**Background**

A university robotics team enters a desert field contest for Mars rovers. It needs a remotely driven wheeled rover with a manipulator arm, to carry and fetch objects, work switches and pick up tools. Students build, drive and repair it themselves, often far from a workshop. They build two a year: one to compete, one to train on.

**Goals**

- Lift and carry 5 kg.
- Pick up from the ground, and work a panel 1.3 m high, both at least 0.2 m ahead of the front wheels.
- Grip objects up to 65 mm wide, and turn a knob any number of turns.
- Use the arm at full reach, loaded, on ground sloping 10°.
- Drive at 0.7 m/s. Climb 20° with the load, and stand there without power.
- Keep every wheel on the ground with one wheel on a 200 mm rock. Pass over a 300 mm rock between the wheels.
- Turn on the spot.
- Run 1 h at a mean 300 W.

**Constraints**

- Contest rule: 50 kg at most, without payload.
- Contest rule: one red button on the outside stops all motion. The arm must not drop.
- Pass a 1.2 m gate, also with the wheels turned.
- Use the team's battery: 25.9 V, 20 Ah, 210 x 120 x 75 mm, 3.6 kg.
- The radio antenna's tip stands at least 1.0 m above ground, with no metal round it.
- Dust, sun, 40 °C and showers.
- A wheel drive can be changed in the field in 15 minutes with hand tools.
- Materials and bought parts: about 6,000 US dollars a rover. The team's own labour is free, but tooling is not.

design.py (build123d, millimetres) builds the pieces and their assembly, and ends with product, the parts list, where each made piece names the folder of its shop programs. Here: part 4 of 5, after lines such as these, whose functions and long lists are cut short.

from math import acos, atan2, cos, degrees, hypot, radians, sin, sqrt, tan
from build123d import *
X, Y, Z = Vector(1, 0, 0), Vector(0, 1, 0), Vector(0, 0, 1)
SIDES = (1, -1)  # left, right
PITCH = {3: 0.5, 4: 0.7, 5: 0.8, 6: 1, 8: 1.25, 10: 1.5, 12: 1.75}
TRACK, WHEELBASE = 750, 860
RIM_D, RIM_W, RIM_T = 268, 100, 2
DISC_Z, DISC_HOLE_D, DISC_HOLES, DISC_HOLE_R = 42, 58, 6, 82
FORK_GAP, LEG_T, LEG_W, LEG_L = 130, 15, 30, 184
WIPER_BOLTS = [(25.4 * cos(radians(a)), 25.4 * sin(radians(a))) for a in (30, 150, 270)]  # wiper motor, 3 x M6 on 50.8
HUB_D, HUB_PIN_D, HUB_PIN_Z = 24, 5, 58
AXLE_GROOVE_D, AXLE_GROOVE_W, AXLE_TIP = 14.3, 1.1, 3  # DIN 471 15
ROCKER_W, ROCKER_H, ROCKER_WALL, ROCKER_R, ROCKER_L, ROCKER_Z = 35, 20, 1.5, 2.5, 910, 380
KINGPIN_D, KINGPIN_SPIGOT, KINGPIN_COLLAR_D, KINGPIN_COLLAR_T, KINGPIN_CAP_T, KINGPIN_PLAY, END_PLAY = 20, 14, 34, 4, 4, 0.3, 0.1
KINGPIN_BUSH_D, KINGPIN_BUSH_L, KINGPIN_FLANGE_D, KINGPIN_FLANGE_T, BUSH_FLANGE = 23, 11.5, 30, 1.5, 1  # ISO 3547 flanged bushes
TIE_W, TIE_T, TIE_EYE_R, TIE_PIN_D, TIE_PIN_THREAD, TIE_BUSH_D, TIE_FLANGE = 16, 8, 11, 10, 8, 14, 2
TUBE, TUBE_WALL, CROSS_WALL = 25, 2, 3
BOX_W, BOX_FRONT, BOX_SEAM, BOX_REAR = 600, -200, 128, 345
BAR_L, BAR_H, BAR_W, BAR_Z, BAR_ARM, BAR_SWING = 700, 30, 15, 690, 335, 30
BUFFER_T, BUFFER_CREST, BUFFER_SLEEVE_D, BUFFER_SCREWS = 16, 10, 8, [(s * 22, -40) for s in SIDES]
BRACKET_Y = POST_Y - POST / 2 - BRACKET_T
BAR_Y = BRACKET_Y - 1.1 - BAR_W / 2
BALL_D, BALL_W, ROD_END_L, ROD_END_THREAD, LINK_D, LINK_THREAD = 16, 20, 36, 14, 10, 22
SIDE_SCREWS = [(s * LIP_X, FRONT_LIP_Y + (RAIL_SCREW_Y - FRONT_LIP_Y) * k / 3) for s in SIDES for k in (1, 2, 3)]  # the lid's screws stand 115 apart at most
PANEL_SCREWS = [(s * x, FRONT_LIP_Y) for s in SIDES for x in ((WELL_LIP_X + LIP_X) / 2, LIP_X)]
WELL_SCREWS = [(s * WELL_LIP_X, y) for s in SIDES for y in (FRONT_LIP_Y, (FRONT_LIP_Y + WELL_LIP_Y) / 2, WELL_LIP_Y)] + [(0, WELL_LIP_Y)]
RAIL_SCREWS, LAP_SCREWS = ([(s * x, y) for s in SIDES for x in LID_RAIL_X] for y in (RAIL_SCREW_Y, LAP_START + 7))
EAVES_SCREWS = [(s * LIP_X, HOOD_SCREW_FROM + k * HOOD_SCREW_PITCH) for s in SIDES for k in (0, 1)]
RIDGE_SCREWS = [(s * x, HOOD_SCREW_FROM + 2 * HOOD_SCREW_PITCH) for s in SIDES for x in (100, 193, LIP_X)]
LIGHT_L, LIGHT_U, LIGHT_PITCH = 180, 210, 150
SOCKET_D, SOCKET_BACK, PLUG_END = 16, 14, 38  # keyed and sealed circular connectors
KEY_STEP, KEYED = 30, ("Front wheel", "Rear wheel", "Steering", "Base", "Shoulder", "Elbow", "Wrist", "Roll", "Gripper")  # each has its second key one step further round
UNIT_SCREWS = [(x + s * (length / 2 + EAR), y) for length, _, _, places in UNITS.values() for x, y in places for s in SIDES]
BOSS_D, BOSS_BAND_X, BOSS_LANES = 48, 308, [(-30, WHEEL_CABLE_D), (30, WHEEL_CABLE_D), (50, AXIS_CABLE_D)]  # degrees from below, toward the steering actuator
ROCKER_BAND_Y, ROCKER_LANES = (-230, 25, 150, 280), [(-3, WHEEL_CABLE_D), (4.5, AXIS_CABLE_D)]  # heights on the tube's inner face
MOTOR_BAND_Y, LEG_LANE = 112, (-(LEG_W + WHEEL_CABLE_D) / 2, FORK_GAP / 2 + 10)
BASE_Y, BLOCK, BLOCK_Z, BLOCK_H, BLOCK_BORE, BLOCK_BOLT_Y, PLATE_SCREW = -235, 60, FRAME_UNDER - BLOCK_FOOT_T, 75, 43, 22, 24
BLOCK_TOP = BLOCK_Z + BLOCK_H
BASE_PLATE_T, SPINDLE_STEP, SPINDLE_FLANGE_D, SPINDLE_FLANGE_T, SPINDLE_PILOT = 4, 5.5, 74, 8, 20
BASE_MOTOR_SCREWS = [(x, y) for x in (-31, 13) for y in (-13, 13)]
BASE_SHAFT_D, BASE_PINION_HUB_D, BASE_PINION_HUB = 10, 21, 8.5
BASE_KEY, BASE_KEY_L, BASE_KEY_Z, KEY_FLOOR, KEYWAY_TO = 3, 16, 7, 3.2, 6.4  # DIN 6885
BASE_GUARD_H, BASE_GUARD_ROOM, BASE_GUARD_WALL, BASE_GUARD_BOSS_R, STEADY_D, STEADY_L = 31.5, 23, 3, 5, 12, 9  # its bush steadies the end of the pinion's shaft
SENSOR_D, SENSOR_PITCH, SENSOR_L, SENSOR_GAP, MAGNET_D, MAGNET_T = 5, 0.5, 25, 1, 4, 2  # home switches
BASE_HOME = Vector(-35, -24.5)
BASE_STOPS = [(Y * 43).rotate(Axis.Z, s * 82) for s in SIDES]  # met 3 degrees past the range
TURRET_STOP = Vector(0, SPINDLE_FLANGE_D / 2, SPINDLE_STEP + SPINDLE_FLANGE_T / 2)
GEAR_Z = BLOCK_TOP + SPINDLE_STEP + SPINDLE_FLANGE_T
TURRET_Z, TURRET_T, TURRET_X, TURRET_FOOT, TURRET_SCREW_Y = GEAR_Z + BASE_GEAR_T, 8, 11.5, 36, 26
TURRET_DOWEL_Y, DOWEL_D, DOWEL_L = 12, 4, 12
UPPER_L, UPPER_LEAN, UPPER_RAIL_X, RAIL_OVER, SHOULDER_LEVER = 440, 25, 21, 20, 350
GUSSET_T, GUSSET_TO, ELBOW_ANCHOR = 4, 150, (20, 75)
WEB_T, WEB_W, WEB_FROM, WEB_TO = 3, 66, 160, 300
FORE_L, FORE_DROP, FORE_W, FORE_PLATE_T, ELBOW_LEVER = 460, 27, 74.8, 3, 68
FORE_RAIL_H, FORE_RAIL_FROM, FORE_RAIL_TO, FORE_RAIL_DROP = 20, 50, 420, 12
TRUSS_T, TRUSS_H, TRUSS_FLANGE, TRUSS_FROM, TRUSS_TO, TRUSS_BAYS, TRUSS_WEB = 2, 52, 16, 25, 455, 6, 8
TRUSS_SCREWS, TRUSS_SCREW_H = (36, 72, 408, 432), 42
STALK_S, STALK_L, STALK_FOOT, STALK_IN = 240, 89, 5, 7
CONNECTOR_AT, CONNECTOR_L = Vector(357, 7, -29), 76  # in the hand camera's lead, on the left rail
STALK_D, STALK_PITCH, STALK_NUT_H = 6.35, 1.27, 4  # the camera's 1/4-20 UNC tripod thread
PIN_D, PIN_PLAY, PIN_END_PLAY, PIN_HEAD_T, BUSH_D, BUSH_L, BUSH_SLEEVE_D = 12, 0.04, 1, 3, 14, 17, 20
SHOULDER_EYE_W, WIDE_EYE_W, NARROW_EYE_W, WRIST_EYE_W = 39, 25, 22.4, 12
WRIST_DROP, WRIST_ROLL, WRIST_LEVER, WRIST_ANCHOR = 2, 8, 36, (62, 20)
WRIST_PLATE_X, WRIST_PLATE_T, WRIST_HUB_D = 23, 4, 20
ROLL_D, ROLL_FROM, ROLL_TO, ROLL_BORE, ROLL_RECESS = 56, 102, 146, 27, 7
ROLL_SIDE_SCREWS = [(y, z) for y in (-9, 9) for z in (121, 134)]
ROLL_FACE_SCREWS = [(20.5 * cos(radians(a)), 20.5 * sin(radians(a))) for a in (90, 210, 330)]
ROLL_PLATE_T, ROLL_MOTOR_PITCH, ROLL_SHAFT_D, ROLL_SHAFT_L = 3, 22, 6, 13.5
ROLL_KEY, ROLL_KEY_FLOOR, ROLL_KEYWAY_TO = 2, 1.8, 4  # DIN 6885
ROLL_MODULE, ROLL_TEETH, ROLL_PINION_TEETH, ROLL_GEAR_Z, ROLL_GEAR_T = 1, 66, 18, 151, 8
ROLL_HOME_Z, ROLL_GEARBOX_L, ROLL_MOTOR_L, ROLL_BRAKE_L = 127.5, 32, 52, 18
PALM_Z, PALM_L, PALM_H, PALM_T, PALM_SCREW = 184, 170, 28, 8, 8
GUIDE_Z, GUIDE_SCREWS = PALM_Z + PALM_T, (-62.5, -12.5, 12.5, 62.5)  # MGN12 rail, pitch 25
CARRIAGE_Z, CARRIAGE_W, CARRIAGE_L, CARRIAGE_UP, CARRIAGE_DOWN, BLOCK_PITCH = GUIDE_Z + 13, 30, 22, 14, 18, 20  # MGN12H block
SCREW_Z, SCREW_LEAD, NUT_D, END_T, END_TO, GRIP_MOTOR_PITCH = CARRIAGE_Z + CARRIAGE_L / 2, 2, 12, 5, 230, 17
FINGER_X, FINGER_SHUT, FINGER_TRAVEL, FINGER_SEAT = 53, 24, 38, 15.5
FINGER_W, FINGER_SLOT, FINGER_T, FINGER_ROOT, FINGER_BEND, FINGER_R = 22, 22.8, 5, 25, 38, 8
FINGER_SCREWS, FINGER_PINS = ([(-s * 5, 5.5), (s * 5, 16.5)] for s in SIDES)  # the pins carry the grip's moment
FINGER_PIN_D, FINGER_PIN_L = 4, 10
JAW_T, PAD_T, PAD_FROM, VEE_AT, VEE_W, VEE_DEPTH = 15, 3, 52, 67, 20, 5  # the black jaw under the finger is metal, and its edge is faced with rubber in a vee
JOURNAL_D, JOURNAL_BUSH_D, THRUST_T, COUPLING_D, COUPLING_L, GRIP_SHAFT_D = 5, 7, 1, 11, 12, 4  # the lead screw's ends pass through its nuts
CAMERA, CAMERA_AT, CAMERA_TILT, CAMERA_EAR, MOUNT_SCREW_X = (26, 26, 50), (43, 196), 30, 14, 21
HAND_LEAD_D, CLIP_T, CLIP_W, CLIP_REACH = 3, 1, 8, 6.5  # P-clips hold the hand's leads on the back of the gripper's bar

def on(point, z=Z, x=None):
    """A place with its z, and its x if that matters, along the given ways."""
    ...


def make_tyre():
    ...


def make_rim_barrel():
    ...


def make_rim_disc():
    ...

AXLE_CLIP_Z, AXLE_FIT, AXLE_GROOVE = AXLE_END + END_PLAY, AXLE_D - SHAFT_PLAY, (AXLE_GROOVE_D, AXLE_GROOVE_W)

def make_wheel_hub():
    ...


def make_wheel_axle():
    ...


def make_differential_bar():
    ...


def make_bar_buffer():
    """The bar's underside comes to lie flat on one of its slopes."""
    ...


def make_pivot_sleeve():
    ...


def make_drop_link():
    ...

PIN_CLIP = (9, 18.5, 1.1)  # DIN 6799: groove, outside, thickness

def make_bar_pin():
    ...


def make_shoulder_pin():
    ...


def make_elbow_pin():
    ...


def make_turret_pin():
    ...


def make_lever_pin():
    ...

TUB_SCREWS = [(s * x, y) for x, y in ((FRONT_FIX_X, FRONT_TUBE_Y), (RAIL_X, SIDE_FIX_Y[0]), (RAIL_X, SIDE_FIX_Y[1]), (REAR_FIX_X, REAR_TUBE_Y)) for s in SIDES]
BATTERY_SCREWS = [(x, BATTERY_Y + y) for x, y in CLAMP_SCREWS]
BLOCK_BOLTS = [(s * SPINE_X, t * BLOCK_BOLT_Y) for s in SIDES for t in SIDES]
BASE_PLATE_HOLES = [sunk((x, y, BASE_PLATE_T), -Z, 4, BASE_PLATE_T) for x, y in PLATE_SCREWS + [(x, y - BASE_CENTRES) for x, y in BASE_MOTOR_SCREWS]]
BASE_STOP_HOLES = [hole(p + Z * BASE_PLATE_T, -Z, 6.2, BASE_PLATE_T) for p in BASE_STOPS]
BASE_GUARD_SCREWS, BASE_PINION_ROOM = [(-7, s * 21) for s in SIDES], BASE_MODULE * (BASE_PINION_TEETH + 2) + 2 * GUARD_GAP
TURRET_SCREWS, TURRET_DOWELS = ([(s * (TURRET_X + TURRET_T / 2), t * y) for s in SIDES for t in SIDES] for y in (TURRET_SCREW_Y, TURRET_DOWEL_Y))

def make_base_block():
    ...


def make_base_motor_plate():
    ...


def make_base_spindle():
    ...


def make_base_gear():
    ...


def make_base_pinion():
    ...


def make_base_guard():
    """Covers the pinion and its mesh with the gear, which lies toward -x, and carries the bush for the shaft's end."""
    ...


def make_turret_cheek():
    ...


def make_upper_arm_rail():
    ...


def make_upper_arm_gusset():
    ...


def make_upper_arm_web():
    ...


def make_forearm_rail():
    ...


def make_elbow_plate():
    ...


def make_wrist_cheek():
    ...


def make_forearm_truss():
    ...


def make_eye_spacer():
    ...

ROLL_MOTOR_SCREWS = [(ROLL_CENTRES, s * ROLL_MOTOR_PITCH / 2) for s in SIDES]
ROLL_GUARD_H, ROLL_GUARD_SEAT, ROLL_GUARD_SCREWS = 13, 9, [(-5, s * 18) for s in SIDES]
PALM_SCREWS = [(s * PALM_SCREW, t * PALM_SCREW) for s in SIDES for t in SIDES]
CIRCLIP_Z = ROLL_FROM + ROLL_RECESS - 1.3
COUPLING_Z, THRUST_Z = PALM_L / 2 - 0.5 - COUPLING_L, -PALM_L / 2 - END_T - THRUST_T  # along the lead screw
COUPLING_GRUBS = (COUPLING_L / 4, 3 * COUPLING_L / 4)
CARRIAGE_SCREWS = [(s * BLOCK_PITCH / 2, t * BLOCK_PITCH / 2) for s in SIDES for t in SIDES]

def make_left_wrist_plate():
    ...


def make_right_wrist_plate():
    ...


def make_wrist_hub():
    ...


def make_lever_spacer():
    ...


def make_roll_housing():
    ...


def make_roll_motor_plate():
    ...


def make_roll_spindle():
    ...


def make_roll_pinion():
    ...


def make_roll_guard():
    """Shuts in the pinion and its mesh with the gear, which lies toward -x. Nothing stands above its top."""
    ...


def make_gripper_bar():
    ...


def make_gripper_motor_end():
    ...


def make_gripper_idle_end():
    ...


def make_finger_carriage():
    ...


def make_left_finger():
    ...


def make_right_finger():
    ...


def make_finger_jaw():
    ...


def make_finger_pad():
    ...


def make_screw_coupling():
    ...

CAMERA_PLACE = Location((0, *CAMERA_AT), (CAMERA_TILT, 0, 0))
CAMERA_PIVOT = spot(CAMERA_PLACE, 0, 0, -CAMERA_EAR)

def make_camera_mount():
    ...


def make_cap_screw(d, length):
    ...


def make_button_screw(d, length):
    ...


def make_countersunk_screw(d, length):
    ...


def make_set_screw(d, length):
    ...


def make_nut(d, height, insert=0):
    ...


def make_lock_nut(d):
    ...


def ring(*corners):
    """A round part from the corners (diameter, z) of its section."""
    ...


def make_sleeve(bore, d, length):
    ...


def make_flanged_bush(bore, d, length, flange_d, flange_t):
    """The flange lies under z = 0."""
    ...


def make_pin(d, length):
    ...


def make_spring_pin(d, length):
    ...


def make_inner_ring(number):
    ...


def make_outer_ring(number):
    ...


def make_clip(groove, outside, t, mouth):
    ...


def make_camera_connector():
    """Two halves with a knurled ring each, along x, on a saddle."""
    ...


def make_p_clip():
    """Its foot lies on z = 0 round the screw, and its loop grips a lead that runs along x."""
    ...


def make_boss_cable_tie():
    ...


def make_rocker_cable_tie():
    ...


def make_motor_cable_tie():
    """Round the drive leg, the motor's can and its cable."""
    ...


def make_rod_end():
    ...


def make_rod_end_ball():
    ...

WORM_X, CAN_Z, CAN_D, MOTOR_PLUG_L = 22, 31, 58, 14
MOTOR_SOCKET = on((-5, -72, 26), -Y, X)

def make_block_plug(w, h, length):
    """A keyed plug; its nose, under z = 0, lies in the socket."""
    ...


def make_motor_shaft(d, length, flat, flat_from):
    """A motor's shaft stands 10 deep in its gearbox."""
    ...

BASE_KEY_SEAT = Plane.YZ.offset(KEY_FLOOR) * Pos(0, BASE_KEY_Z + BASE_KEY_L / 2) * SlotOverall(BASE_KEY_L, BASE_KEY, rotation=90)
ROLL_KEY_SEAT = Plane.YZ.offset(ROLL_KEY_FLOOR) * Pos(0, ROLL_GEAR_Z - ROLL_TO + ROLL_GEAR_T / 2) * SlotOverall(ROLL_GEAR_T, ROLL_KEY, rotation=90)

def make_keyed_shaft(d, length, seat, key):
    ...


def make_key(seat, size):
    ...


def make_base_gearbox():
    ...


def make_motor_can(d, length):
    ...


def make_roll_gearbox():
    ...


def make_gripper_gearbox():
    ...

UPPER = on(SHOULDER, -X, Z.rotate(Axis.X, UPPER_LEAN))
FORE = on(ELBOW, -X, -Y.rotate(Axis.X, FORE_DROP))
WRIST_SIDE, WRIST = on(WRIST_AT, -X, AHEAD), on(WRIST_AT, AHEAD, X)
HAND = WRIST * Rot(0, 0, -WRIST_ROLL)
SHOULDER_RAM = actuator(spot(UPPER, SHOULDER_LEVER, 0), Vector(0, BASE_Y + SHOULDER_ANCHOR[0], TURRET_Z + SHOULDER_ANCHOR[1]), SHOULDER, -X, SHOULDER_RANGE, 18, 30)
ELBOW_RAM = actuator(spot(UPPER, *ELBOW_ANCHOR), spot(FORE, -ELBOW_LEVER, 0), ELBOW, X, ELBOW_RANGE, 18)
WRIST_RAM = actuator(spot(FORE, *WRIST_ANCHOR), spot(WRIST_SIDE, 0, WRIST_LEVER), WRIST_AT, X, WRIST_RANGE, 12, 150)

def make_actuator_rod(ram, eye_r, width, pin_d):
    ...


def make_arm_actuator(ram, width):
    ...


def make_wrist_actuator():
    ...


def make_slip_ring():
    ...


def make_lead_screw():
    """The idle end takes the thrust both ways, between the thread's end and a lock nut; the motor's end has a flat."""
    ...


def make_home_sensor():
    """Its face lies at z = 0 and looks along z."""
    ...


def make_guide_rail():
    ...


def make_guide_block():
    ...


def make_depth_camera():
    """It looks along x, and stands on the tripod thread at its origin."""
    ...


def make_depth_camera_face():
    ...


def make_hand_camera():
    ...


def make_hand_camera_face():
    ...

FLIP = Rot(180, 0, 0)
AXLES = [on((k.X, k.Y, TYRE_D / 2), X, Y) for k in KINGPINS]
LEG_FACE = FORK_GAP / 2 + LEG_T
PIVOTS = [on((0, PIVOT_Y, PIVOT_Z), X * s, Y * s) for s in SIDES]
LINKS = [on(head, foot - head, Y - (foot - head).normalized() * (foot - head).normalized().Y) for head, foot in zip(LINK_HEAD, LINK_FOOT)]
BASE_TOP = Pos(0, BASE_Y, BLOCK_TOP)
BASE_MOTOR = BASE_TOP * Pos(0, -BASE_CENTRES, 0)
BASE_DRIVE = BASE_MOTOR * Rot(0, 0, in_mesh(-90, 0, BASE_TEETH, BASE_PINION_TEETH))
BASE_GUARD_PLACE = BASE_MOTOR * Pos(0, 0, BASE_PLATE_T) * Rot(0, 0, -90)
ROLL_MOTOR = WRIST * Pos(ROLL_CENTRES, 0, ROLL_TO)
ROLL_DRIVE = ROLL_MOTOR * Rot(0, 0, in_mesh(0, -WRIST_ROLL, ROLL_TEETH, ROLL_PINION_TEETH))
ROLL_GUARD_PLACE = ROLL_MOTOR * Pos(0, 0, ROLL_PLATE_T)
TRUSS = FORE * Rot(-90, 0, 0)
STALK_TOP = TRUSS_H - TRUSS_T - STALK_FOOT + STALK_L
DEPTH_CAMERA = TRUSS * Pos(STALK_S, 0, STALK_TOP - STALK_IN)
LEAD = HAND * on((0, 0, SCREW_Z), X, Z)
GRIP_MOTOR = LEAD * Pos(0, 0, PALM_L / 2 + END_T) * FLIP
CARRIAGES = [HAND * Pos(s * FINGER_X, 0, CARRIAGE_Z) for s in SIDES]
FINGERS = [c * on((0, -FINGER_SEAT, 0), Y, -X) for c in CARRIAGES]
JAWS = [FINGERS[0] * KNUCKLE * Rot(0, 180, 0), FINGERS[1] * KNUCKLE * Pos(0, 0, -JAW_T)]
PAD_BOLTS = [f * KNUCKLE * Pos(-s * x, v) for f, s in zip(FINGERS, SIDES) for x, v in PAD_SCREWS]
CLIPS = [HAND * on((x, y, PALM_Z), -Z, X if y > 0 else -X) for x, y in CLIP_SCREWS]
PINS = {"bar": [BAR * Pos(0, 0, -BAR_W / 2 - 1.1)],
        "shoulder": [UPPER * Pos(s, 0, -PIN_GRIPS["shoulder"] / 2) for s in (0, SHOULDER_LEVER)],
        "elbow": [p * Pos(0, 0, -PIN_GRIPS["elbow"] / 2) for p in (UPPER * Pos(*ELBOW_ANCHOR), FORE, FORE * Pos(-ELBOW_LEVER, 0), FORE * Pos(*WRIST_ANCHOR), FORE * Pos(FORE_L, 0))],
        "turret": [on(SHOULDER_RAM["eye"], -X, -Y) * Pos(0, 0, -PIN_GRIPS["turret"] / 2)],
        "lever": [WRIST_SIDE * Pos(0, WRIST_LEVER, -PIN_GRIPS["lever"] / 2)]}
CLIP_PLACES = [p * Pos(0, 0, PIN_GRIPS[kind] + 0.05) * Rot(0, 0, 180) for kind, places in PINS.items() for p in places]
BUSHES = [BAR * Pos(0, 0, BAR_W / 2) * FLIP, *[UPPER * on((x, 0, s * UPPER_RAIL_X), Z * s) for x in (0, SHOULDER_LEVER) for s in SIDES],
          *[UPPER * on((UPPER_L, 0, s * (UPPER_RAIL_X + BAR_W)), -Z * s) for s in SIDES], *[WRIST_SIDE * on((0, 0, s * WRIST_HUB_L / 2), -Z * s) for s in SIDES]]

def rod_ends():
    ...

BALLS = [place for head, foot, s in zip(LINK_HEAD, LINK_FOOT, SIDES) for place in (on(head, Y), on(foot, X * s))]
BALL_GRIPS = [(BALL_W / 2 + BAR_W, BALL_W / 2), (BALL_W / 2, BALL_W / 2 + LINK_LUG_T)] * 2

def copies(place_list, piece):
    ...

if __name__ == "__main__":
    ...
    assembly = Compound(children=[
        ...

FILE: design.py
        *copies([a * Pos(0, 0, LEG_FACE) * MOTOR_SOCKET for a in AXLES], make_block_plug(20, 18, MOTOR_PLUG_L)),  # Wheel motor plug
        *copies([a * Pos(x, y, FORK_GAP / 2) * FLIP for a in AXLES for x, y in WIPER_BOLTS], make_countersunk_screw(6, 25)),  # Wheel motor screw, thread lock
        *copies(AXLES, make_wheel_axle()),  # Wheel axle
        *copies([a * q * Pos(0, 0, AXLE_CLIP_Z) for a in AXLES for q in (Pos(), FLIP)], make_clip(AXLE_GROOVE_D, 19.5, 1, 3)),  # Axle circlip
        *copies(AXLES, make_wheel_hub()),  # Wheel hub
        *copies([a * on((-HUB_D / 2, 0, HUB_PIN_Z), X) for a in AXLES], make_spring_pin(HUB_PIN_D, HUB_D)),  # Hub pin
        *copies([a * Pos(0, 0, z) for a in AXLES for z in (DISC_Z, -DISC_Z - RIM_T)], make_rim_disc()),  # Rim disc
        *copies(AXLES, make_rim_barrel()),  # Rim barrel
        *copies(AXLES, make_tyre()),  # Tyre
        *copies([p * Pos(0, 0, BOSS_BAND_X) for p in PIVOTS], make_boss_cable_tie()),  # Boss cable tie
        *copies([on((s * TRACK / 2, y, ROCKER_Z), -Y * s, X * s) for s in SIDES for y in ROCKER_BAND_Y], make_rocker_cable_tie()),  # Rocker cable tie
        *copies([a * on((0, MOTOR_BAND_Y, 0), -Y, X) for a in AXLES], make_motor_cable_tie()),  # Motor cable tie

        on((-BAR_L / 2, BAR_Y, BAR_Z), X, Z) * make_differential_bar(),  # Differential bar-1
        on((0, BRACKET_Y, BAR_Z), -Y, X) * make_bar_buffer(),  # Bar buffer-1
        *copies([on((x, BRACKET_Y, BAR_Z + z), -Y) for x, z in BUFFER_SCREWS], make_sleeve(6.2, BUFFER_SLEEVE_D, BUFFER_T)),  # Buffer sleeve
        *copies([on((x, BRACKET_Y - BUFFER_T, BAR_Z + z), -Y) for x, z in BUFFER_SCREWS], make_sleeve(6.4, 12, 1.6)),  # Buffer washer
        *copies([on((x, BRACKET_Y - BUFFER_T - 1.6, BAR_Z + z), -Y) for x, z in BUFFER_SCREWS], make_cap_screw(6, 25)),  # Bar stop screw
        *copies([p * Pos(0, 0, ROD_END_L - ROD_END_THREAD) for p in LINKS], make_drop_link()),  # Drop link
        *copies(list(rod_ends()), make_rod_end()),  # Rod end
        *copies(BALLS, make_rod_end_ball()),  # Rod end ball
        *copies([p * on((ROD_END_L, 0, 0), X) for p in rod_ends()], make_nut(8, 4)),  # Jam nut
        *copies([p * Pos(0, 0, -grip[0]) * FLIP for p, grip in zip(BALLS[::2], BALL_GRIPS[::2])], make_button_screw(6, 45)),  # Link head bolt
        *copies([p * Pos(0, 0, -grip[0]) for p, grip in zip(BALLS[::2], BALL_GRIPS[::2])], make_sleeve(6.2, 10, BAR_W - TUBE_WALL)),  # Bar spacer
        *copies([p * Pos(0, 0, -grip[0]) * FLIP for p, grip in zip(BALLS[1::2], BALL_GRIPS[1::2])], make_button_screw(6, 35)),  # Link foot bolt
        *copies([p * Pos(0, 0, grip[1]) for p, grip in zip(BALLS, BALL_GRIPS)], make_lock_nut(6)),  # Link nut
        *copies(PINS["bar"], make_bar_pin()),  # Bar pin
        *copies(PINS["shoulder"], make_shoulder_pin()),  # Shoulder pin
        *copies(PINS["elbow"], make_elbow_pin()),  # Elbow pin
        *copies(PINS["turret"], make_turret_pin()),  # Turret pin
        *copies(PINS["lever"], make_lever_pin()),  # Lever pin
        *copies(CLIP_PLACES, make_clip(*PIN_CLIP, 7.6)),  # Pin clip
        *copies(BUSHES[:7], make_pivot_sleeve()),  # Pivot sleeve
        *copies(BUSHES, make_flanged_bush(PIN_D + 0.02, BUSH_D, BUSH_L, 20, BUSH_FLANGE)),  # Pivot bush

        Pos(0, BASE_Y, BLOCK_Z) * make_base_block(),  # Base block-1
        *copies([Pos(x, BASE_Y + y, BLOCK_Z) * FLIP for x, y in BLOCK_BOLTS], make_sleeve(8.4, 16, 1.6)),  # Base washer
        *copies([Pos(x, BASE_Y + y, BLOCK_Z - 1.6) * FLIP for x, y in BLOCK_BOLTS], make_cap_screw(8, 30)),  # Base bolt, thread lock
        *copies([Pos(0, BASE_Y, z) for z in (BLOCK_Z, BLOCK_TOP - 12)], make_inner_ring(6005)),  # Base inner ring
        *copies([Pos(0, BASE_Y, z) for z in (BLOCK_Z, BLOCK_TOP - 12)], make_outer_ring(6005)),  # Base outer ring
        BASE_TOP * make_base_motor_plate(),  # Base motor plate-1
        *copies([BASE_TOP * Pos(h["at"]) for h in BASE_PLATE_HOLES], make_countersunk_screw(4, 12)),  # Base plate screw
        BASE_MOTOR * make_base_gearbox(),  # Base gearbox-1
        BASE_MOTOR * on((-38, 0, -17), -X) * make_motor_can(34, 62),  # Base motor-1
        BASE_DRIVE * make_keyed_shaft(BASE_SHAFT_D - 0.01, BASE_PLATE_T + BASE_GUARD_H, BASE_KEY_SEAT, BASE_KEY),  # Base motor shaft-1
        BASE_DRIVE * make_key(BASE_KEY_SEAT, BASE_KEY),  # Base key-1
        BASE_DRIVE * Pos(0, 0, GEAR_Z - BLOCK_TOP) * make_base_pinion(),  # Base pinion-1
        BASE_DRIVE * on((KEY_FLOOR + BASE_KEY + 4, 0, GEAR_Z - BLOCK_TOP - BASE_PINION_HUB / 2), X) * make_set_screw(4, 4),  # Base pinion screw, thread lock-1
        *copies([BASE_TOP * Pos(h["at"]) for h in BASE_STOP_HOLES], make_cap_screw(6, 12)),  # Base stop screw
        *copies([BASE_TOP * Pos(p) * FLIP for p in BASE_STOPS], make_lock_nut(6)),  # Base stop nut
        BASE_GUARD_PLACE * make_base_guard(),  # Base guard-1
        BASE_GUARD_PLACE * Pos(0, 0, BASE_GUARD_H) * FLIP * make_flanged_bush(BASE_SHAFT_D + 0.03, STEADY_D, STEADY_L, 18, BUSH_FLANGE),  # Steady bush-1
        *copies([BASE_GUARD_PLACE * Pos(x, y, BASE_GUARD_H) for x, y in BASE_GUARD_SCREWS], make_button_screw(4, 35)),  # Base guard screw
        *copies([Pos(BASE_HOME) * Pos(0, BASE_Y, GEAR_Z - SENSOR_GAP), WRIST * on((0, -10 - SENSOR_GAP, ROLL_HOME_Z), Y)], make_home_sensor()),  # Home sensor
        *copies([BASE_TOP * Pos(BASE_HOME + Z * BASE_PLATE_T), WRIST * on((0, -ROLL_D / 2, ROLL_HOME_Z), -Y)], make_nut(SENSOR_D, 2.5)),  # Sensor jam nut
        *copies([Pos(BASE_HOME) * Pos(0, BASE_Y, GEAR_Z), HAND * on((0, -9.5, ROLL_HOME_Z), Y)], make_pin(MAGNET_D, MAGNET_T)),  # Home magnet
        BASE_TOP * make_base_spindle(),  # Base spindle-1
        BASE_TOP * on(TURRET_STOP, Y) * make_cap_screw(4, 8),  # Turret stop screw-1
        Pos(0, BASE_Y, GEAR_Z) * make_base_gear(),  # Base gear-1
        *copies([on((x, BASE_Y, TURRET_Z), X, Y) for x in (TURRET_X, -TURRET_X - TURRET_T)], make_turret_cheek()),  # Turret cheek
        *copies([Pos(x, BASE_Y + y, TURRET_Z - DOWEL_L / 2) for x, y in TURRET_DOWELS], make_pin(DOWEL_D, DOWEL_L)),  # Turret dowel
        *copies([BASE_TOP * Pos(x, y, SPINDLE_STEP) * FLIP for x, y in TURRET_SCREWS], make_countersunk_screw(5, 30)),  # Turret screw, thread lock
        *copies([UPPER * on((-RAIL_OVER, 0, -s * (UPPER_RAIL_X + BAR_W / 2)), X, Y) for s in SIDES], make_upper_arm_rail()),  # Upper arm rail
        *copies([UPPER * Pos(0, 0, z) for z in (-UPPER_RAIL_X - BAR_W - GUSSET_T, UPPER_RAIL_X + BAR_W)], make_upper_arm_gusset()),  # Upper arm gusset
        UPPER * on(((WEB_FROM + WEB_TO) / 2, BAR_H / 2, 0), Y, X) * make_upper_arm_web(),  # Upper arm web-1
        SHOULDER_RAM["case"] * make_arm_actuator(SHOULDER_RAM, SHOULDER_EYE_W),  # Shoulder actuator-1
        SHOULDER_RAM["rod"] * make_actuator_rod(SHOULDER_RAM, 11, NARROW_EYE_W, PIN_D),  # Shoulder rod-1
        ELBOW_RAM["case"] * make_arm_actuator(ELBOW_RAM, NARROW_EYE_W),  # Elbow actuator-1
        ELBOW_RAM["rod"] * make_actuator_rod(ELBOW_RAM, 11, WIDE_EYE_W, PIN_D),  # Elbow rod-1
        *copies([p * on((0, 0, s * (w / 2 + 0.1)), Z * s) for p, w in ((UPPER * Pos(*ELBOW_ANCHOR), NARROW_EYE_W), (FORE * Pos(-ELBOW_LEVER, 0), WIDE_EYE_W), (FORE * Pos(*WRIST_ANCHOR), WIDE_EYE_W)) for s in SIDES], make_eye_spacer()),  # Eye spacer
        *copies([FORE * on((FORE_RAIL_FROM, -FORE_RAIL_DROP, -s * (FORE_W - BAR_W) / 2), X, Y) for s in SIDES], make_forearm_rail()),  # Forearm rail
        *copies([FORE * Pos(0, 0, z) for z in (-FORE_W / 2 - FORE_PLATE_T, FORE_W / 2)], make_elbow_plate()),  # Elbow plate
        *copies([FORE * Pos(0, 0, z) for z in (-FORE_W / 2 - FORE_PLATE_T, FORE_W / 2)], make_wrist_cheek()),  # Wrist cheek
        TRUSS * make_forearm_truss(),  # Forearm truss-1
        *copies([FORE * on((x, TRUSS_SCREW_H, -s * (FORE_W / 2 + FORE_PLATE_T)), -Z * s) for s in SIDES for x in TRUSS_SCREWS], make_button_screw(4, 12)),  # Truss screw
        *copies([FORE * on((x, TRUSS_SCREW_H, -s * (FORE_W / 2 - TRUSS_T)), Z * s) for s in SIDES for x in TRUSS_SCREWS], make_lock_nut(4)),  # Truss nut
        TRUSS * Pos(STALK_S, 0, STALK_TOP) * ring((0, 0), (STALK_D, 0), (STALK_D, -STALK_L), (0, -STALK_L)),  # Camera stalk-1
        *copies([TRUSS * Pos(STALK_S, 0, z) for z in (TRUSS_H - TRUSS_T - STALK_NUT_H, TRUSS_H, STALK_TOP - STALK_IN - STALK_NUT_H)], make_nut(STALK_D, STALK_NUT_H)),  # Stalk nut
        DEPTH_CAMERA * make_depth_camera(),  # Depth camera-1
        DEPTH_CAMERA * make_depth_camera_face(),  # Depth camera face-1
        FORE * Pos(CONNECTOR_AT) * make_camera_connector(),  # Camera connector-1
        WRIST_RAM["case"] * make_wrist_actuator(),  # Wrist actuator-1
        WRIST_RAM["rod"] * make_actuator_rod(WRIST_RAM, 11, WRIST_EYE_W, PIN_D),  # Wrist rod-1
        *copies([WRIST_SIDE * on((0, WRIST_LEVER, s * (WRIST_EYE_W / 2 + 0.1)), Z * s) for s in SIDES], make_lever_spacer()),  # Lever spacer
        WRIST_SIDE * Pos(0, 0, -WRIST_PLATE_X - WRIST_PLATE_T) * make_left_wrist_plate(),  # Left wrist plate-1
        WRIST_SIDE * Pos(0, 0, WRIST_PLATE_X) * make_right_wrist_plate(),  # Right wrist plate-1
        WRIST_SIDE * make_wrist_hub(),  # Wrist hub-1
        WRIST * make_roll_housing(),  # Roll housing-1
        *copies([WRIST * on((s * (WRIST_PLATE_X + WRIST_PLATE_T), y, z), X * s) for s in SIDES for y, z in ROLL_SIDE_SCREWS], make_countersunk_screw(4, 10)),  # Wrist screw
        *copies([WRIST * Pos(0, 0, z) for z in (ROLL_FROM + ROLL_RECESS, ROLL_TO - 7)], make_inner_ring(6804)),  # Roll inner ring
        *copies([WRIST * Pos(0, 0, z) for z in (ROLL_FROM + ROLL_RECESS, ROLL_TO - 7)], make_outer_ring(6804)),  # Roll outer ring
        WRIST * Pos(0, 0, ROLL_TO) * make_roll_motor_plate(),  # Roll motor plate-1
        *copies([WRIST * Pos(x, y, ROLL_TO + ROLL_PLATE_T) for x, y in ROLL_FACE_SCREWS + ROLL_MOTOR_SCREWS], make_countersunk_screw(3, 8)),  # Roll plate screw
        ROLL_MOTOR * make_roll_gearbox(),  # Roll gearbox-1
        ROLL_MOTOR * Pos(0, 0, -ROLL_GEARBOX_L) * FLIP * make_motor_can(28, ROLL_MOTOR_L),  # Roll motor-1
        ROLL_MOTOR * Pos(0, 0, -ROLL_GEARBOX_L - ROLL_MOTOR_L) * FLIP * make_motor_can(28, ROLL_BRAKE_L),  # Roll brake-1
        ROLL_DRIVE * make_keyed_shaft(ROLL_SHAFT_D - 0.02, ROLL_SHAFT_L, ROLL_KEY_SEAT, ROLL_KEY),  # Roll motor shaft-1
        ROLL_DRIVE * make_key(ROLL_KEY_SEAT, ROLL_KEY),  # Roll key-1
        ROLL_DRIVE * Pos(0, 0, ROLL_GEAR_Z - ROLL_TO) * make_roll_pinion(),  # Roll pinion-1
        ROLL_GUARD_PLACE * make_roll_guard(),  # Roll guard-1
        *copies([ROLL_GUARD_PLACE * Pos(x, y, ROLL_GUARD_SEAT) for x, y in ROLL_GUARD_SCREWS], make_button_screw(3, 12)),  # Roll guard screw
        WRIST * Pos(0, 0, ROLL_FROM) * make_slip_ring(),  # Slip ring-1
        HAND * Pos(0, 0, ROLL_FROM) * ring((0, -15), (7.8, -15), (7.8, 12), (0, 12)),  # Slip ring rotor-1
        *copies([WRIST * Pos(x, y, ROLL_FROM - 2.5) * FLIP for x, y in ROLL_FACE_SCREWS], make_button_screw(3, 8)),  # Slip ring screw
        HAND * make_roll_spindle(),  # Roll spindle-1
        HAND * Pos(0, 0, CIRCLIP_Z + 0.05) * make_clip(19, 23.4, 1.2, 3),  # Roll circlip-1
        HAND * Pos(0, 0, PALM_Z) * make_gripper_bar(),  # Gripper bar-1
        *copies([HAND * Pos(x, y, GUIDE_Z) for x, y in PALM_SCREWS], make_countersunk_screw(4, 16)),  # Gripper bar screw
        HAND * Pos(0, 0, GUIDE_Z) * make_guide_rail(),  # Guide rail-1
        *copies([HAND * Pos(x, 0, GUIDE_Z + 3.5) for x in GUIDE_SCREWS], make_cap_screw(3, 10)),  # Guide screw
        *copies([HAND * Pos(s * FINGER_X, 0, GUIDE_Z) for s in SIDES], make_guide_block()),  # Guide block
        HAND * on((PALM_L / 2 + END_T, 0, 0), -X, Z) * make_gripper_motor_end(),  # Gripper motor end-1
        HAND * on((-PALM_L / 2, 0, 0), -X, Z) * make_gripper_idle_end(),  # Gripper idle end-1
        *copies([HAND * on((s * (PALM_L / 2 + END_T), t * PALM_SCREW, PALM_Z + PALM_T / 2), X * s) for s in SIDES for t in SIDES], make_button_screw(4, 12)),  # Gripper end screw
        GRIP_MOTOR * make_gripper_gearbox(),  # Gripper gearbox-1
        GRIP_MOTOR * Pos(0, 0, -20) * FLIP * make_motor_can(24, 34),  # Gripper motor-1
        GRIP_MOTOR * make_motor_shaft(GRIP_SHAFT_D, 11.4, 1.5, 5),  # Gripper motor shaft-1
        *copies([HAND * on((PALM_L / 2, s * GRIP_MOTOR_PITCH / 2, SCREW_Z), -X) for s in SIDES], make_countersunk_screw(3, 10)),  # Gripper motor screw
        LEAD * make_lead_screw(),  # Lead screw-1
        LEAD * Pos(0, 0, COUPLING_Z) * make_screw_coupling(),  # Screw coupling-1
        *copies([LEAD * on((COUPLING_D / 2, 0, COUPLING_Z + z), X) for z in COUPLING_GRUBS], make_set_screw(3, 4)),  # Lead screw grub, thread lock
        LEAD * Pos(0, 0, THRUST_Z) * make_sleeve(JOURNAL_D + 0.1, 11, THRUST_T),  # Thrust washer-1
        LEAD * Pos(0, 0, THRUST_Z - END_PLAY) * FLIP * make_sleeve(4.3, 9, 0.8),  # Lead screw washer-1
        LEAD * Pos(0, 0, THRUST_Z - END_PLAY - 0.8) * FLIP * make_lock_nut(4),  # Lead screw lock nut-1
        LEAD * Pos(0, 0, -PALM_L / 2) * FLIP * make_flanged_bush(JOURNAL_D + 0.02, JOURNAL_BUSH_D, END_T + BUSH_FLANGE, 11, BUSH_FLANGE),  # Lead screw bush-1
        *copies([LEAD * Pos(0, 0, s * FINGER_X - 10) for s in SIDES], make_sleeve(8.05, NUT_D - 0.05, 20)),  # Lead nut
        *copies(CARRIAGES, make_finger_carriage()),  # Finger carriage
        *copies([c * Pos(x, y, CARRIAGE_L) for c in CARRIAGES for x, y in CARRIAGE_SCREWS], make_cap_screw(3, 25)),  # Carriage screw
        FINGERS[0] * make_left_finger(),  # Left finger-1
        FINGERS[1] * make_right_finger(),  # Right finger-1
        *copies([f * Pos(x, z, -FINGER_T) * FLIP for f in FINGERS for x, z in FINGER_SCREWS], make_button_screw(4, 10)),  # Finger screw, thread lock
        *copies([f * Pos(x, z, -FINGER_T) for f in FINGERS for x, z in FINGER_PINS], make_spring_pin(FINGER_PIN_D, FINGER_PIN_L)),  # Finger pin
        *copies(JAWS, make_finger_jaw()),  # Finger jaw
        *copies(JAWS, make_finger_pad()),  # Finger pad
        *copies([p * Pos(0, 0, FINGER_T) for p in PAD_BOLTS[::3]], make_button_screw(3, 35)),  # Long pad screw
        *copies([p * Pos(0, 0, FINGER_T) for k, p in enumerate(PAD_BOLTS) if k % 3], make_button_screw(3, 25)),  # Pad screw
        *copies([p * Pos(0, 0, -JAW_T) * FLIP for p in PAD_BOLTS], make_lock_nut(3)),  # Pad nut
        *copies(CLIPS, make_p_clip()),  # Lead clip
        *copies([p * Pos(0, 0, 2 * CLIP_T) for p in CLIPS], make_button_screw(3, 8)),  # Lead clip screw
        HAND * make_camera_mount(),  # Camera mount-1
        HAND * CAMERA_PLACE * make_hand_camera(),  # Hand camera-1
        HAND * CAMERA_PLACE * make_hand_camera_face(),  # Hand camera face-1
        *copies([HAND * on(CAMERA_PIVOT + X * (s * (CAMERA[0] / 2 + 4)), X * s) for s in SIDES] + [HAND * on((s * MOUNT_SCREW_X, PALM_H / 2 + 4, PALM_Z + PALM_T / 2), Y) for s in SIDES], make_button_screw(3, 8)),  # Camera screw
    ])

    # Pieces

    def made(material, finish, *names):
        return {name: {"folder": name.lower().replace(" ", "_"), "material": material, "finish": finish} for name in names}

    def bought(what, *names, **more):
        return {name: {"bought": what, **more} for name in names}

    def unit(what, *parts):
        """A bought unit of parts (name, finish, grams, its threads)."""
        return {name: {"bought": what, "finish": finish, "grams": grams, **({"threads": threads} if threads else {})} for name, finish, grams, *threads in parts}

    def thread(d, start, along, depth, male=False, pitch=None):
        return {"male": male, "d": d, "pitch": pitch or PITCH[d], "from": Vector(start), "to": Vector(start) + along * depth}

    def connector(kind, what):
        """A panel socket, and the plug or cap whose ring screws onto it."""
        mate = "cap" if kind == "Charge" else "plug"
        return {**unit(f"keyed panel socket 16 mm IP67, {what}", (kind + " socket", "black plastic", 8, thread(SOCKET_D, (0, 0, 0), -Z, 9, True, 1), thread(SOCKET_D, (0, 0, 2), Z, 8, True, 1))),
                **unit(f"screw-locked {mate} 16 mm IP67, {what}", (f"{kind} {mate}", "black plastic", 3 if mate == "cap" else 12, thread(SOCKET_D, (0, 0, 3), Z, 7, pitch=1)))}

    CONNECTORS = {**{kind: ("2 x 20 A and 4" if "wheel" in kind else "2 x 5 A and 8") + f" signal poles, key position {k + 1}" for k, kind in enumerate(KEYED)},
                  "USB": "4 poles and screen", "Antenna": "coaxial 50 ohm", "Charge": "2 x 15 A"}
    ALLOY, SHEET_ALLOY, STRONG_ALLOY = "aluminium 6061-T6", "aluminium 5052-H32", "aluminium 7075-T6"
    BLACK, ORANGE, ANODISED = "#161616 paint", "#dd6a0a paint", "#1a1a1a anodised"
    PANELS = ["Left front panel", "Right front panel"]
    TIE_BARS = ["Left front tie bar", "Left rear tie bar", "Right front tie bar", "Right rear tie bar"]
    pieces = {
        **made(ALLOY, BLACK, "Cross tube", "Arm beam", "Front tube", "Short rail", "Side rail", "Rear tube", "Backbone", "Post", "Bar bracket", "Wheel hub", "Beam sleeve", "Pivot sleeve",
               "Upper arm rail", "Upper arm gusset", "Upper arm web", "Forearm rail", "Elbow plate", "Wrist cheek"),
        **made(ALLOY, ANODISED, "Pivot boss", "Kingpin cap", "Drop link", "Drive leg", "Idler leg", *TIE_BARS, "Base block", "Base motor plate", "Turret cheek", "Left wrist plate", "Right wrist plate",
               "Wrist hub", "Roll motor plate", "Gripper bar", "Gripper motor end", "Gripper idle end", "Finger carriage", "Finger jaw", "End washer", "Base guard"),
        **made(ALLOY, "aluminium", "Roll housing", "Pivot spacer"),
        **made(ALLOY, ORANGE, "Differential bar"),
        **made(STRONG_ALLOY, ANODISED, "Fork crown", "Base spindle", "Base gear", "Roll spindle"),
        **made(SHEET_ALLOY, ORANGE, "Front tub", *PANELS, "Rear tub", "Rear wall", "Well wall", "Well flange", "Lid rail", "Hood", "Forearm truss", "Left finger", "Right finger"),
        **made(SHEET_ALLOY, BLACK, "Rim barrel", "Rim disc"),
        **made(SHEET_ALLOY, "aluminium", "Battery clamp", "Seam strap"),
        **made("structural steel S355", BLACK, "Left rocker tube", "Right rocker tube", "Kingpin sleeve", "Pivot housing", "Pivot cheek", "Actuator lug", "Link lug", "Steering crank", "Crank boss"),
        **made("steel C45", "zinc steel", "Pivot axle", "Kingpin", "Wheel axle", "Bar pin", "Shoulder pin", "Elbow pin", "Turret pin", "Lever pin", "Screw coupling"),
        **made("steel C45", "blackened steel", "Base pinion", "Roll pinion"),
        **made("acetal (POM)", "black plastic", "Eye spacer", "Lever spacer", "Bar buffer"),
        **made("PC", "clear", "Lid", "Window"),
        **made("PVC", "#e9e6dc plastic", "Mast tube"),
        **made("ASA", "#e9e6dc plastic", "Mast cap"),
        **made("PA12", "black plastic", "Mast foot", "Camera mount", "Roll guard"),
        **made("rubber EPDM", "black rubber", "Finger pad"),
        **made("foam", "black foam", "Vent filter", "Window tape", "Battery cushion"),
        **made("foam", "#c8641e foam", "Lid gasket", "Hood gasket"),
        **made("FR4", "green plastic", "Power board", "Control board"),
        **bought("ISO7380 M3x8", "Light screw", "Board screw", "Slip ring screw", "Camera screw", "Lead clip screw"),
        **bought("ISO7380 M3x12", "Roll guard screw"), **bought("ISO7380 M3x25", "Pad screw"), **bought("ISO7380 M4x35", "Base guard screw"), **bought("ISO7380 M3x35", "Long pad screw"),
        **bought("ISO7380 M4x8", "Floor screw, thread lock"), **bought("ISO7380 M4x10", "Finger screw, thread lock"), **bought("ISO7380 M4x12", "Truss screw", "Gripper end screw", "Cover screw", "Isolator screw"),
        **bought("ISO7380 M4x30", "Fan screw"), **bought("ISO7380 M4x40", "Mast screw"), **bought("ISO7380 M5x8", "Tub screw, thread lock"),
        **bought("ISO7380 M6x35", "Link foot bolt"), **bought("ISO7380 M6x45", "Link head bolt"), **bought("ISO7380 M8x20", "End screw, thread lock"),
        **bought("ISO4762 M3x10", "Guide screw"), **bought("ISO4762 M3x25", "Carriage screw"), **bought("ISO4762 M6x25", "Bar stop screw"), **bought("ISO4762 M6x35", "Axle bolt"),
        **bought("ISO4762 M8x30", "Base bolt, thread lock"), **bought("ISO4762 M4x8", "Turret stop screw"), **bought("ISO4762 M6x12", "Base stop screw"),
        **bought("ISO10642 M3x8", "Roll plate screw"), **bought("ISO10642 M3x10", "Gripper motor screw"), **bought("ISO10642 M4x10", "Wrist screw"),
        **bought("ISO10642 M4x12", "Base plate screw"), **bought("ISO10642 M4x16", "Gripper bar screw"), **bought("ISO10642 M6x20", "Leg screw, thread lock"),
        **bought("ISO10642 M5x30", "Turret screw, thread lock"), **bought("ISO10642 M6x25", "Wheel motor screw, thread lock"),
        **bought("ISO4026 M3x4", "Lead screw grub, thread lock"), **bought("ISO4026 M4x4", "Base pinion screw, thread lock"),
        **bought("ISO10511 M3", "Pad nut"), **bought("ISO10511 M4", "Fan nut", "Mast nut", "Truss nut", "Lead screw lock nut", "Isolator nut"), **bought("ISO7040 M6", "Axle nut", "Link nut", "Base stop nut"), **bought("ISO7040 M10", "Kingpin nut"),
        **bought("ISO4035 M12", "Crown nut, thread lock"), **bought("ISO2338 4x12", "Turret dowel"), **bought("MAGNET 4x2", "Home magnet"),
        **bought("ISO4035 M8", "Jam nut"), **bought("ISO7089 M12", "Kingpin washer"), **bought("ISO7089 M8", "Base washer"), **bought("ISO7089 M6", "Buffer washer"), **bought("ISO7089 M4", "Lead screw washer"), **bought("NYLON M4", "Lid washer"),
        **bought("threaded stud 1/4-20 UNC x 3 1/2 in", "Camera stalk", material="steel", finish="blackened steel", threads=[thread(STALK_D, (0, 0, 0), -Z, STALK_L, True, STALK_PITCH)]),
        **bought("jam nut 1/4-20 UNC", "Stalk nut", material="steel", finish="blackened steel", threads=[thread(STALK_D, (0, 0, 0), Z, STALK_NUT_H, pitch=STALK_PITCH)]),
        **bought("parallel key DIN 6885 A 3 x 3 x 16", "Base key", material="steel", finish="steel"),
        **bought("parallel key DIN 6885 A 2 x 2 x 8", "Roll key", material="steel", finish="steel"),
        **bought("CLINCH M4", "Cover nut", "Floor nut"), **bought("CLINCH M5", "Tub nut"), **bought("STANDOFF M3x10", "Standoff"),
        **bought("DIN6799 9", "Pin clip"),
        **bought("slotted spring pin ISO 8752 5 x 24", "Hub pin", material="spring steel", finish="blackened steel"),
        **bought("slotted spring pin ISO 8752 4 x 10", "Finger pin", material="spring steel", finish="blackened steel"),
        **bought("circlip DIN 471 15 x 1", "Axle circlip", flexible=True, material="spring steel", finish="blackened steel"),
        **bought("steel spacer 10 x 6.2 x 13", "Bar spacer", material="steel", finish="zinc steel"),
        **bought("steel spacer 8 x 6.2 x 16", "Buffer sleeve", material="steel", finish="zinc steel"),
        **bought("circlip DIN 471 20 x 1.2", "Roll circlip", flexible=True, material="spring steel", finish="blackened steel"),

        **{name: {"bought": f"BEARING {number}"} for kind, number in (("Wheel", 6002), ("Pivot", 6004), ("Base", 6005), ("Roll", 6804))
           for name in (kind + " inner ring", kind + " outer ring")},
        **bought("shoulder screw ISO 7379 10 x 10 M8", "Tie pin, thread lock", "Crank pin, thread lock", material="steel", finish="blackened steel", threads=[thread(TIE_PIN_THREAD, (0, 0, 0), -Z, 13, True)]),
        **bought("flanged sintered bronze bush 10 x 14 x 10", "Tie bush", material="sintered bronze", finish="bronze"),
        **bought("flanged PTFE-lined bush 12 x 14 x 17", "Pivot bush", material="phosphor bronze", finish="bronze"),
        **bought("flanged PTFE-lined bush 20 x 23 x 11.5", "Kingpin bush", material="phosphor bronze", finish="bronze"),
        **bought("flanged PTFE-lined bush 10 x 12 x 9", "Steady bush", material="phosphor bronze", finish="bronze"),
        **bought("flanged PTFE-lined bush 5 x 7 x 6", "Lead screw bush", material="phosphor bronze", finish="bronze"),
        **bought("bronze thrust washer 5 x 11 x 1", "Thrust washer", material="phosphor bronze", finish="bronze"),
        **bought("ribbed tube plug 25 x 25", "Frame plug", material="LDPE", finish="black plastic"),
        **bought("ribbed tube plug 35 x 20", "Rocker plug", material="LDPE", finish="black plastic"),
        **bought("panel nut M16 x 1", "Socket nut", material="PA6", finish="black plastic", threads=[thread(SOCKET_D, (0, 0, 0), Z, 4, pitch=1)]),
        **bought("nylon spacer 9 x 4.3 x 2", "Cover spacer", material="PA6", finish="white plastic"),
        **bought("fan filter 60 mm, with foam under a clip-on grille", "Fan filter", material="PP", finish="black plastic"),
        **bought("fan filter 60 mm, with foam under a clip-on grille", "Filter mat", material="foam", finish="black foam"),
        **bought("panel nut M22 x 1", "Switch nut", material="PA6", finish="black plastic", threads=[thread(22, (0, 0, 0), Z, 5, pitch=1)]),
        **bought("polyurethane adhesive sealant, black", "Seam sealant", material="rubber", finish="black rubber"),
        **{kind + " cable tie": {"bought": f"cable tie {length} x 4.8, UV-proof", "material": "PA6", "finish": "black plastic"} for kind, length in (("Boss", 250), ("Rocker", 200), ("Motor", 300), ("Post", 200))},
        **bought("nylon P-clip for a 3 mm lead", "Lead clip", material="PA6", finish="black plastic"),
        **bought("airless block-tread tyre 300 x 110", "Tyre", material="rubber NR", finish="#35302a rubber", grams=1300),  # sold without the holes, which the maker saws through those of the rim
        **unit("rod end M8 female with wide-angle ball, 6 mm bore", ("Rod end", "blackened steel", 24, thread(8, (ROD_END_L, 0, 0), -X, ROD_END_THREAD + 5)), ("Rod end ball", "steel", 12)),  # the ball and its two misalignment spacers are drawn as one
        **unit("wiper-type worm gear motor 24 V 80 W 60:1, self-locking single-start worm, 15 N m at 50 rpm and 9.5 A, with hollow 12 mm D output, Hall encoder, lip seal and suppression",
               ("Wheel motor", "#1c1c1c paint", 1250, *[thread(6, (x, y, 0), Z, 13) for x, y in WIPER_BOLTS]), ("Wheel motor output", "steel", 50)),
        **unit("keyed motor plug, 2 x 20 A and 4 signal poles", ("Wheel motor plug", "black plastic", 10)),
        **unit("linear actuator 24 V 45 W 750 N 20 mm/s, stroke 80, self-locking, with potentiometer, end switches and suppression", ("Steering actuator", ORANGE, 560), ("Steering rod", "steel", 120)),
        **unit("linear actuator 24 V 60 W 2000 N 10 mm/s, stroke 150, self-locking, with potentiometer, end switches and suppression", ("Shoulder actuator", BLACK, 900), ("Shoulder rod", "steel", 180)),
        **unit("linear actuator 24 V 50 W 1500 N 12 mm/s, stroke 100, self-locking, with potentiometer, end switches and suppression", ("Elbow actuator", BLACK, 900), ("Elbow rod", "blackened steel", 140)),
        **unit("in-line linear actuator 24 V 50 W 1500 N 12 mm/s, stroke 60, self-locking, with potentiometer, end switches and suppression", ("Wrist actuator", "#77776f paint", 500), ("Wrist rod", "blackened steel", 90)),
        **unit("worm gear motor 24 V 25 W 500:1, 7 N m at 16 rpm, with 10 mm keyed shaft, encoder and suppression",
               ("Base gearbox", "#2a2a26 paint", 190, *[thread(4, (x, y, 0), -Z, 10) for x, y in BASE_MOTOR_SCREWS]), ("Base motor", "aluminium", 170), ("Base motor shaft", "steel", 15)),
        **unit("planetary gear motor 28 mm 24 V 15 W 100:1, 1.2 N m at 75 rpm, with 6 mm keyed shaft, encoder, suppression and spring-applied brake 0.05 N m 12 V 3 W",
               ("Roll gearbox", "aluminium", 90, *[thread(3, (0, s * ROLL_MOTOR_PITCH / 2, 0), -Z, 6.5) for s in SIDES]), ("Roll motor", BLACK, 100), ("Roll brake", BLACK, 50), ("Roll motor shaft", "steel", 7)),
        **unit("gear motor 25 mm 24 V 12 W 34:1, 0.45 N m at 180 rpm, with encoder and suppression",
               ("Gripper gearbox", "aluminium", 45, *[thread(3, (0, s * GRIP_MOTOR_PITCH / 2, 0), -Z, 6.5) for s in SIDES]), ("Gripper motor", "aluminium", 55), ("Gripper motor shaft", "steel", 3)),
        **unit("twin lead screw T8 x 2, right and left hand, with machined ends and two bronze nuts", ("Lead screw", "steel", 62, thread(4, (0, 0, THRUST_Z - END_PLAY), -Z, 8, True)), ("Lead nut", "bronze", 11)),
        **unit("Hall home switch M5 x 0.5, 5 to 24 V, with lead", ("Home sensor", "steel", 3, thread(SENSOR_D, (0, 0, 0), -Z, SENSOR_L, True, SENSOR_PITCH))),
        **bought("jam nut M5 x 0.5", "Sensor jam nut", material="steel", finish="zinc steel", threads=[thread(SENSOR_D, (0, 0, 0), Z, 2.5, pitch=SENSOR_PITCH)]),
        **unit("in-line USB connector IP67, on a stick-on saddle", ("Camera connector", "#22358c plastic", 14)),
        **unit("profile rail MGN12 x 170 with two MGN12H blocks", ("Guide rail", "steel", 126), ("Guide block", "steel", 54, *[thread(3, (x, y, 13), -Z, 4) for x, y in CARRIAGE_SCREWS])),
        **unit("capsule slip ring 22 mm, 12 wires 2 A with USB 2", ("Slip ring", "black plastic", 25), ("Slip ring rotor", "black plastic", 5)),  # its flange is drilled and trimmed to suit the housing
        **unit("stereo depth camera with inertial sensor, USB 5 V 3 W", ("Depth camera", "aluminium", 70, thread(STALK_D, (0, 0, 0), Z, STALK_IN + 2, pitch=STALK_PITCH)), ("Depth camera face", "black plastic", 5)),
        **unit("camera USB 5 V 1 W", ("Hand camera", "aluminium", 45, *[thread(3, (s * CAMERA[0] / 2, 0, -CAMERA_EAR), -X * s, 6) for s in SIDES]), ("Hand camera face", "black plastic", 5)),
        **unit("lithium battery 25.9 V 20 Ah with protection board and thermistor", ("Battery", "#23324d plastic", 3600)),
        **unit("keyed anti-spark battery plug 90 A", ("Battery plug", "#e0b020 plastic", 15)),
        **{name: piece for kind, what in CONNECTORS.items() for name, piece in connector(kind, what).items()},
        **unit("four-channel motor driver 24 V 4 x 10 A with encoder and home inputs, current limits and separate logic supply", ("Arm driver", ANODISED, 220)),
        **unit("dual motor driver 24 V 2 x 25 A with encoder inputs and separate logic supply", ("Wheel driver", ANODISED, 160)),
        **unit("embedded computer 12 V 25 W", ("Computer", "#55585c paint", 520)),
        **unit("dual-band radio 2.4 and 5.8 GHz 12 V 8 W, for an outside antenna", ("Radio", "white plastic", 150)),
        **unit("DC converter 24 V to 12 V 10 A with fuse", ("Converter", "aluminium", 170)),
        **unit("contactor 100 A, coil 12 V 4 W", ("Contactor", "black plastic", 260)),
        **unit("fuse 60 A in a MIDI holder", ("Main fuse", "black plastic", 50)),
        **unit("two-way blade fuse block with an input stud, fuses 10 A and 3 A", ("Tap fuses", "black plastic", 30)),
        **unit("blade fuse 15 A in a holder with stud terminals", ("Charge fuse", "black plastic", 15)),
        **unit("relay 30 A, coil 12 V 1.6 W", ("Precharge relay", "black plastic", 30)),
        **unit("aluminium-housed resistor 22 ohm 50 W", ("Precharge resistor", "aluminium", 30)),
        **unit("latching emergency stop button 22 mm, normally closed", ("Stop button", "red plastic", 55, thread(22, (0, 0, 0), -Z, 14, True, 1))),
        **unit("battery isolator switch 100 A, flange-mounted, with two M8 studs", ("Isolator", "red plastic", 140)),
        **unit("fan 60 mm 12 V 2 W with finger guard", ("Fan", "black plastic", 35)),
        **unit("RGB LED status light 12 V 3 W", ("Status light", "#b9a3f0 plastic", 45, *[thread(3, (s * LIGHT_PITCH / 2, 0, 0), Z, 8) for s in SIDES])),
        **unit("dual-band omnidirectional antenna 2.4 and 5.8 GHz", ("Antenna", "white plastic", 45)),
        **unit("GNSS receiver with patch antenna and compass, USB 5 V", ("GNSS receiver", "white plastic", 18)),
    }

    # Bodies

    def nth(name, *numbers):
        return [f"{name}-{n}" for n in numbers]

    def share(k, *names):
        """The copies that belong to the k-th of several like groups; (name, n) where each has n."""
        return [f"{name}-{k * n + i + 1}" for name, n in (x if isinstance(x, tuple) else (x, 1) for x in names) for i in range(n)]

    def first(*names):
        return share(0, *names)

    CORNERS, HANDS = ["left front", "left rear", "right front", "right rear"], ["left", "right"]
    ROCKER_TUBES = first("Left rocker tube", "Right rocker tube")
    SLEEVES = [(0, 1, 4), (2, 3, 5)]
    KINGPIN_PARTS = ("Kingpin", "Kingpin cap", "Kingpin nut", "Kingpin washer", "Crown nut, thread lock")
    bodies = {"chassis": first("Cross tube"), "bar": first("Differential bar", "Pivot sleeve", "Pivot bush", ("Link head bolt", 2), ("Bar spacer", 2)) + nth("Rod end ball", 1, 3) + nth("Link nut", 1, 3)}
    for k, side in enumerate(HANDS):
        bodies[side + " rocker"] = [ROCKER_TUBES[k], *share(k, ("Rocker plug", 2), "Pivot housing", ("Pivot cheek", 2), ("Pivot outer ring", 2), "Actuator lug", "Link lug", "Link foot bolt", ("Rocker cable tie", len(ROCKER_BAND_Y))),
                                    *[c for j in SLEEVES[k] for c in share(j, "Kingpin sleeve", ("Kingpin bush", 2))], *share(2 * k + 1, "Rod end ball", "Link nut"), *share(8 + k, "Tie pin, thread lock")]
        bodies[side + " link"] = share(k, "Drop link", ("Rod end", 2), ("Jam nut", 2))
        bodies[side + " crank"] = share(k, "Steering crank", "Crank boss", "Crank pin, thread lock") + share(2 + k, ("Tie pin, thread lock", 2)) + share(4 + k, *KINGPIN_PARTS)
        bodies[side + " steering actuator"], bodies[side + " steering rod"] = share(k, "Steering actuator"), share(k, "Steering rod")
        bodies[side + " finger"] = first(side.title() + " finger") + share(k, "Guide block", "Finger carriage", "Lead nut", ("Carriage screw", 4), ("Finger screw, thread lock", 2), ("Finger pin", 2),
                                                                           "Finger pad", "Finger jaw", "Long pad screw", ("Pad screw", 2), ("Pad nut", 3))
    for k, corner in enumerate(CORNERS):
        bodies[corner + " fork"] = share(k, "Fork crown", "Drive leg", "Idler leg", ("Leg screw, thread lock", 4), ("Wheel outer ring", 2), "Wheel motor", "Wheel motor plug", ("Wheel motor screw, thread lock", 3), "Motor cable tie", "Tie pin, thread lock", *KINGPIN_PARTS)
        bodies[corner + " wheel"] = share(k, "Wheel axle", ("Axle circlip", 2), "Wheel hub", "Hub pin", ("Rim disc", 2), "Rim barrel", "Tyre", ("Wheel inner ring", 2), "Wheel motor output")
        bodies[corner + " tie"] = first(TIE_BARS[k]) + share(k, ("Tie bush", 2))
    bodies.update({
        "turret": first("Base spindle", "Turret stop screw", "Base gear", "Home magnet", ("Turret dowel", 4), ("Turret cheek", 2), ("Turret screw, thread lock", 4), ("Base inner ring", 2), "Turret pin", "Shoulder pin") + share(2, "End washer", "End screw, thread lock") + nth("Pin clip", 2, 9),
        "base pinion": first("Base pinion", "Base pinion screw, thread lock", "Base motor shaft", "Base key"),
        "upper arm": first(("Upper arm rail", 2), ("Upper arm gusset", 2), "Upper arm web", "Elbow pin", ("Eye spacer", 2)) + nth("Shoulder pin", 2) + nth("Pin clip", 3, 4) + nth("Pivot bush", *range(2, 8)) + nth("Pivot sleeve", *range(2, 8)),
        "shoulder actuator": first("Shoulder actuator"), "shoulder rod": first("Shoulder rod"), "elbow actuator": first("Elbow actuator"), "elbow rod": first("Elbow rod"),
        "forearm": first(("Forearm rail", 2), ("Elbow plate", 2), ("Wrist cheek", 2), "Forearm truss", ("Truss screw", 8), ("Truss nut", 8), "Camera stalk", ("Stalk nut", 3), "Depth camera", "Depth camera face", "Camera connector")
        + nth("Elbow pin", 2, 3, 4, 5) + nth("Pin clip", 5, 6, 7, 8) + nth("Eye spacer", 3, 4, 5, 6),
        "wrist actuator": first("Wrist actuator"), "wrist rod": first("Wrist rod"),
        "wrist": first("Left wrist plate", "Right wrist plate", "Wrist hub", "Roll housing", ("Wrist screw", 8), ("Roll outer ring", 2), "Roll motor plate", ("Roll plate screw", 5), "Roll gearbox", "Roll motor", "Roll brake", "Roll guard", ("Roll guard screw", 2),
                       "Slip ring", ("Slip ring screw", 3), "Lever pin", ("Lever spacer", 2)) + nth("Pivot bush", 8, 9) + ["Pin clip-10", "Home sensor-2", "Sensor jam nut-2"],
        "roll pinion": first("Roll pinion", "Roll key", "Roll motor shaft"),
        "hand": first("Roll spindle", ("Roll inner ring", 2), "Roll circlip", "Slip ring rotor", "Gripper bar", ("Gripper bar screw", 4), "Guide rail", ("Guide screw", 4), "Gripper motor end", "Gripper idle end",
                      ("Gripper end screw", 4), "Gripper gearbox", "Gripper motor", ("Gripper motor screw", 2), "Lead screw bush", "Thrust washer", "Camera mount", "Hand camera", "Hand camera face", ("Camera screw", 4),
                      ("Lead clip", 3), ("Lead clip screw", 3)) + ["Home magnet-2"],
        "lead screw": first("Lead screw", "Screw coupling", ("Lead screw grub, thread lock", 2), "Lead screw washer", "Lead screw lock nut", "Gripper motor shaft")})

    # Joins. Aluminium is TIG-welded, steel MAG-welded. Tyres, finger pads and the seam's strap are bonded with polyurethane, magnets with epoxy, lead nuts, pivot bosses, the roll pinion and the arm's inner rings
    # with retaining compound, and the slip ring's rotor with soft silicone. Pins in bare holes are set in retaining compound of the grade that can be driven out,
    # so that they turn only in their bushes and eyes. Cover screws take no thread lock, which would craze the lid.
    # The box's welds are continuous and fill the reliefs at its corners; the screws in its floor are sealed with thread lock.
    # The ribs of the tube plugs and the oversize of wrapped bushes and clinch parts, which make their press fits, are not drawn

    def joined(how, hosts, guests):
        return [[a, b, how] for a, b in zip(hosts * (len(guests) // len(hosts)), guests)]

    def tub(y):
        return "Front tub-1" if y < BOX_SEAM else "Rear tub-1"

    LANDS = (["Front tub-1"] * len(SIDE_SCREWS) + [first(*PANELS)[x < 0] for x, _ in PANEL_SCREWS] + ["Well flange-1"] * len(WELL_SCREWS) + ["Lid rail-1"] * len(RAIL_SCREWS + LAP_SCREWS)
             + ["Rear tub-1"] * len(EAVES_SCREWS) + ["Rear wall-1"] * len(RIDGE_SCREWS))
    FLOOR_SCREWS = UNIT_SCREWS + BATTERY_SCREWS
    CLINCHED = ([(tub(y), f"Tub nut-{k + 1}") for k, (_, y) in enumerate(TUB_SCREWS)] + [(tub(y), f"Floor nut-{k + 1}") for k, (_, y) in enumerate(FLOOR_SCREWS)]
                + [(land, f"Cover nut-{k + 1}") for k, land in enumerate(LANDS)] + [("Front tub-1", c) for c in first(("Standoff", 8))])
    joins = [*joined("weld", first("Cross tube"), first(("Arm beam", 2), ("Short rail", 2), ("Side rail", 2), "Backbone")), *joined("weld", first("Backbone"), first(("Rear tube", 2), "Post")),
             *joined("weld", first(("Front tube", 2)), first(("Arm beam", 2), ("Short rail", 2))), *joined("weld", first(("Rear tube", 2)), first(("Side rail", 2))),
             ["Post-1", "Bar bracket-1", "weld"], *joined("weld", first("Front tub"), first("Well wall", "Lid rail", *PANELS)), *joined("weld", first("Well wall"), first(*PANELS)),
             *joined("weld", first("Well flange"), first("Well wall", *PANELS)), ["Rear tub-1", "Rear wall-1", "weld"],
             *joined("glue", first("Seam strap"), first("Front tub", "Rear tub", "Seam sealant")), ["Roll motor shaft-1", "Roll pinion-1", "glue"], *joined("glue", first(("Pivot axle", 2)), first(("Pivot boss", 2))),
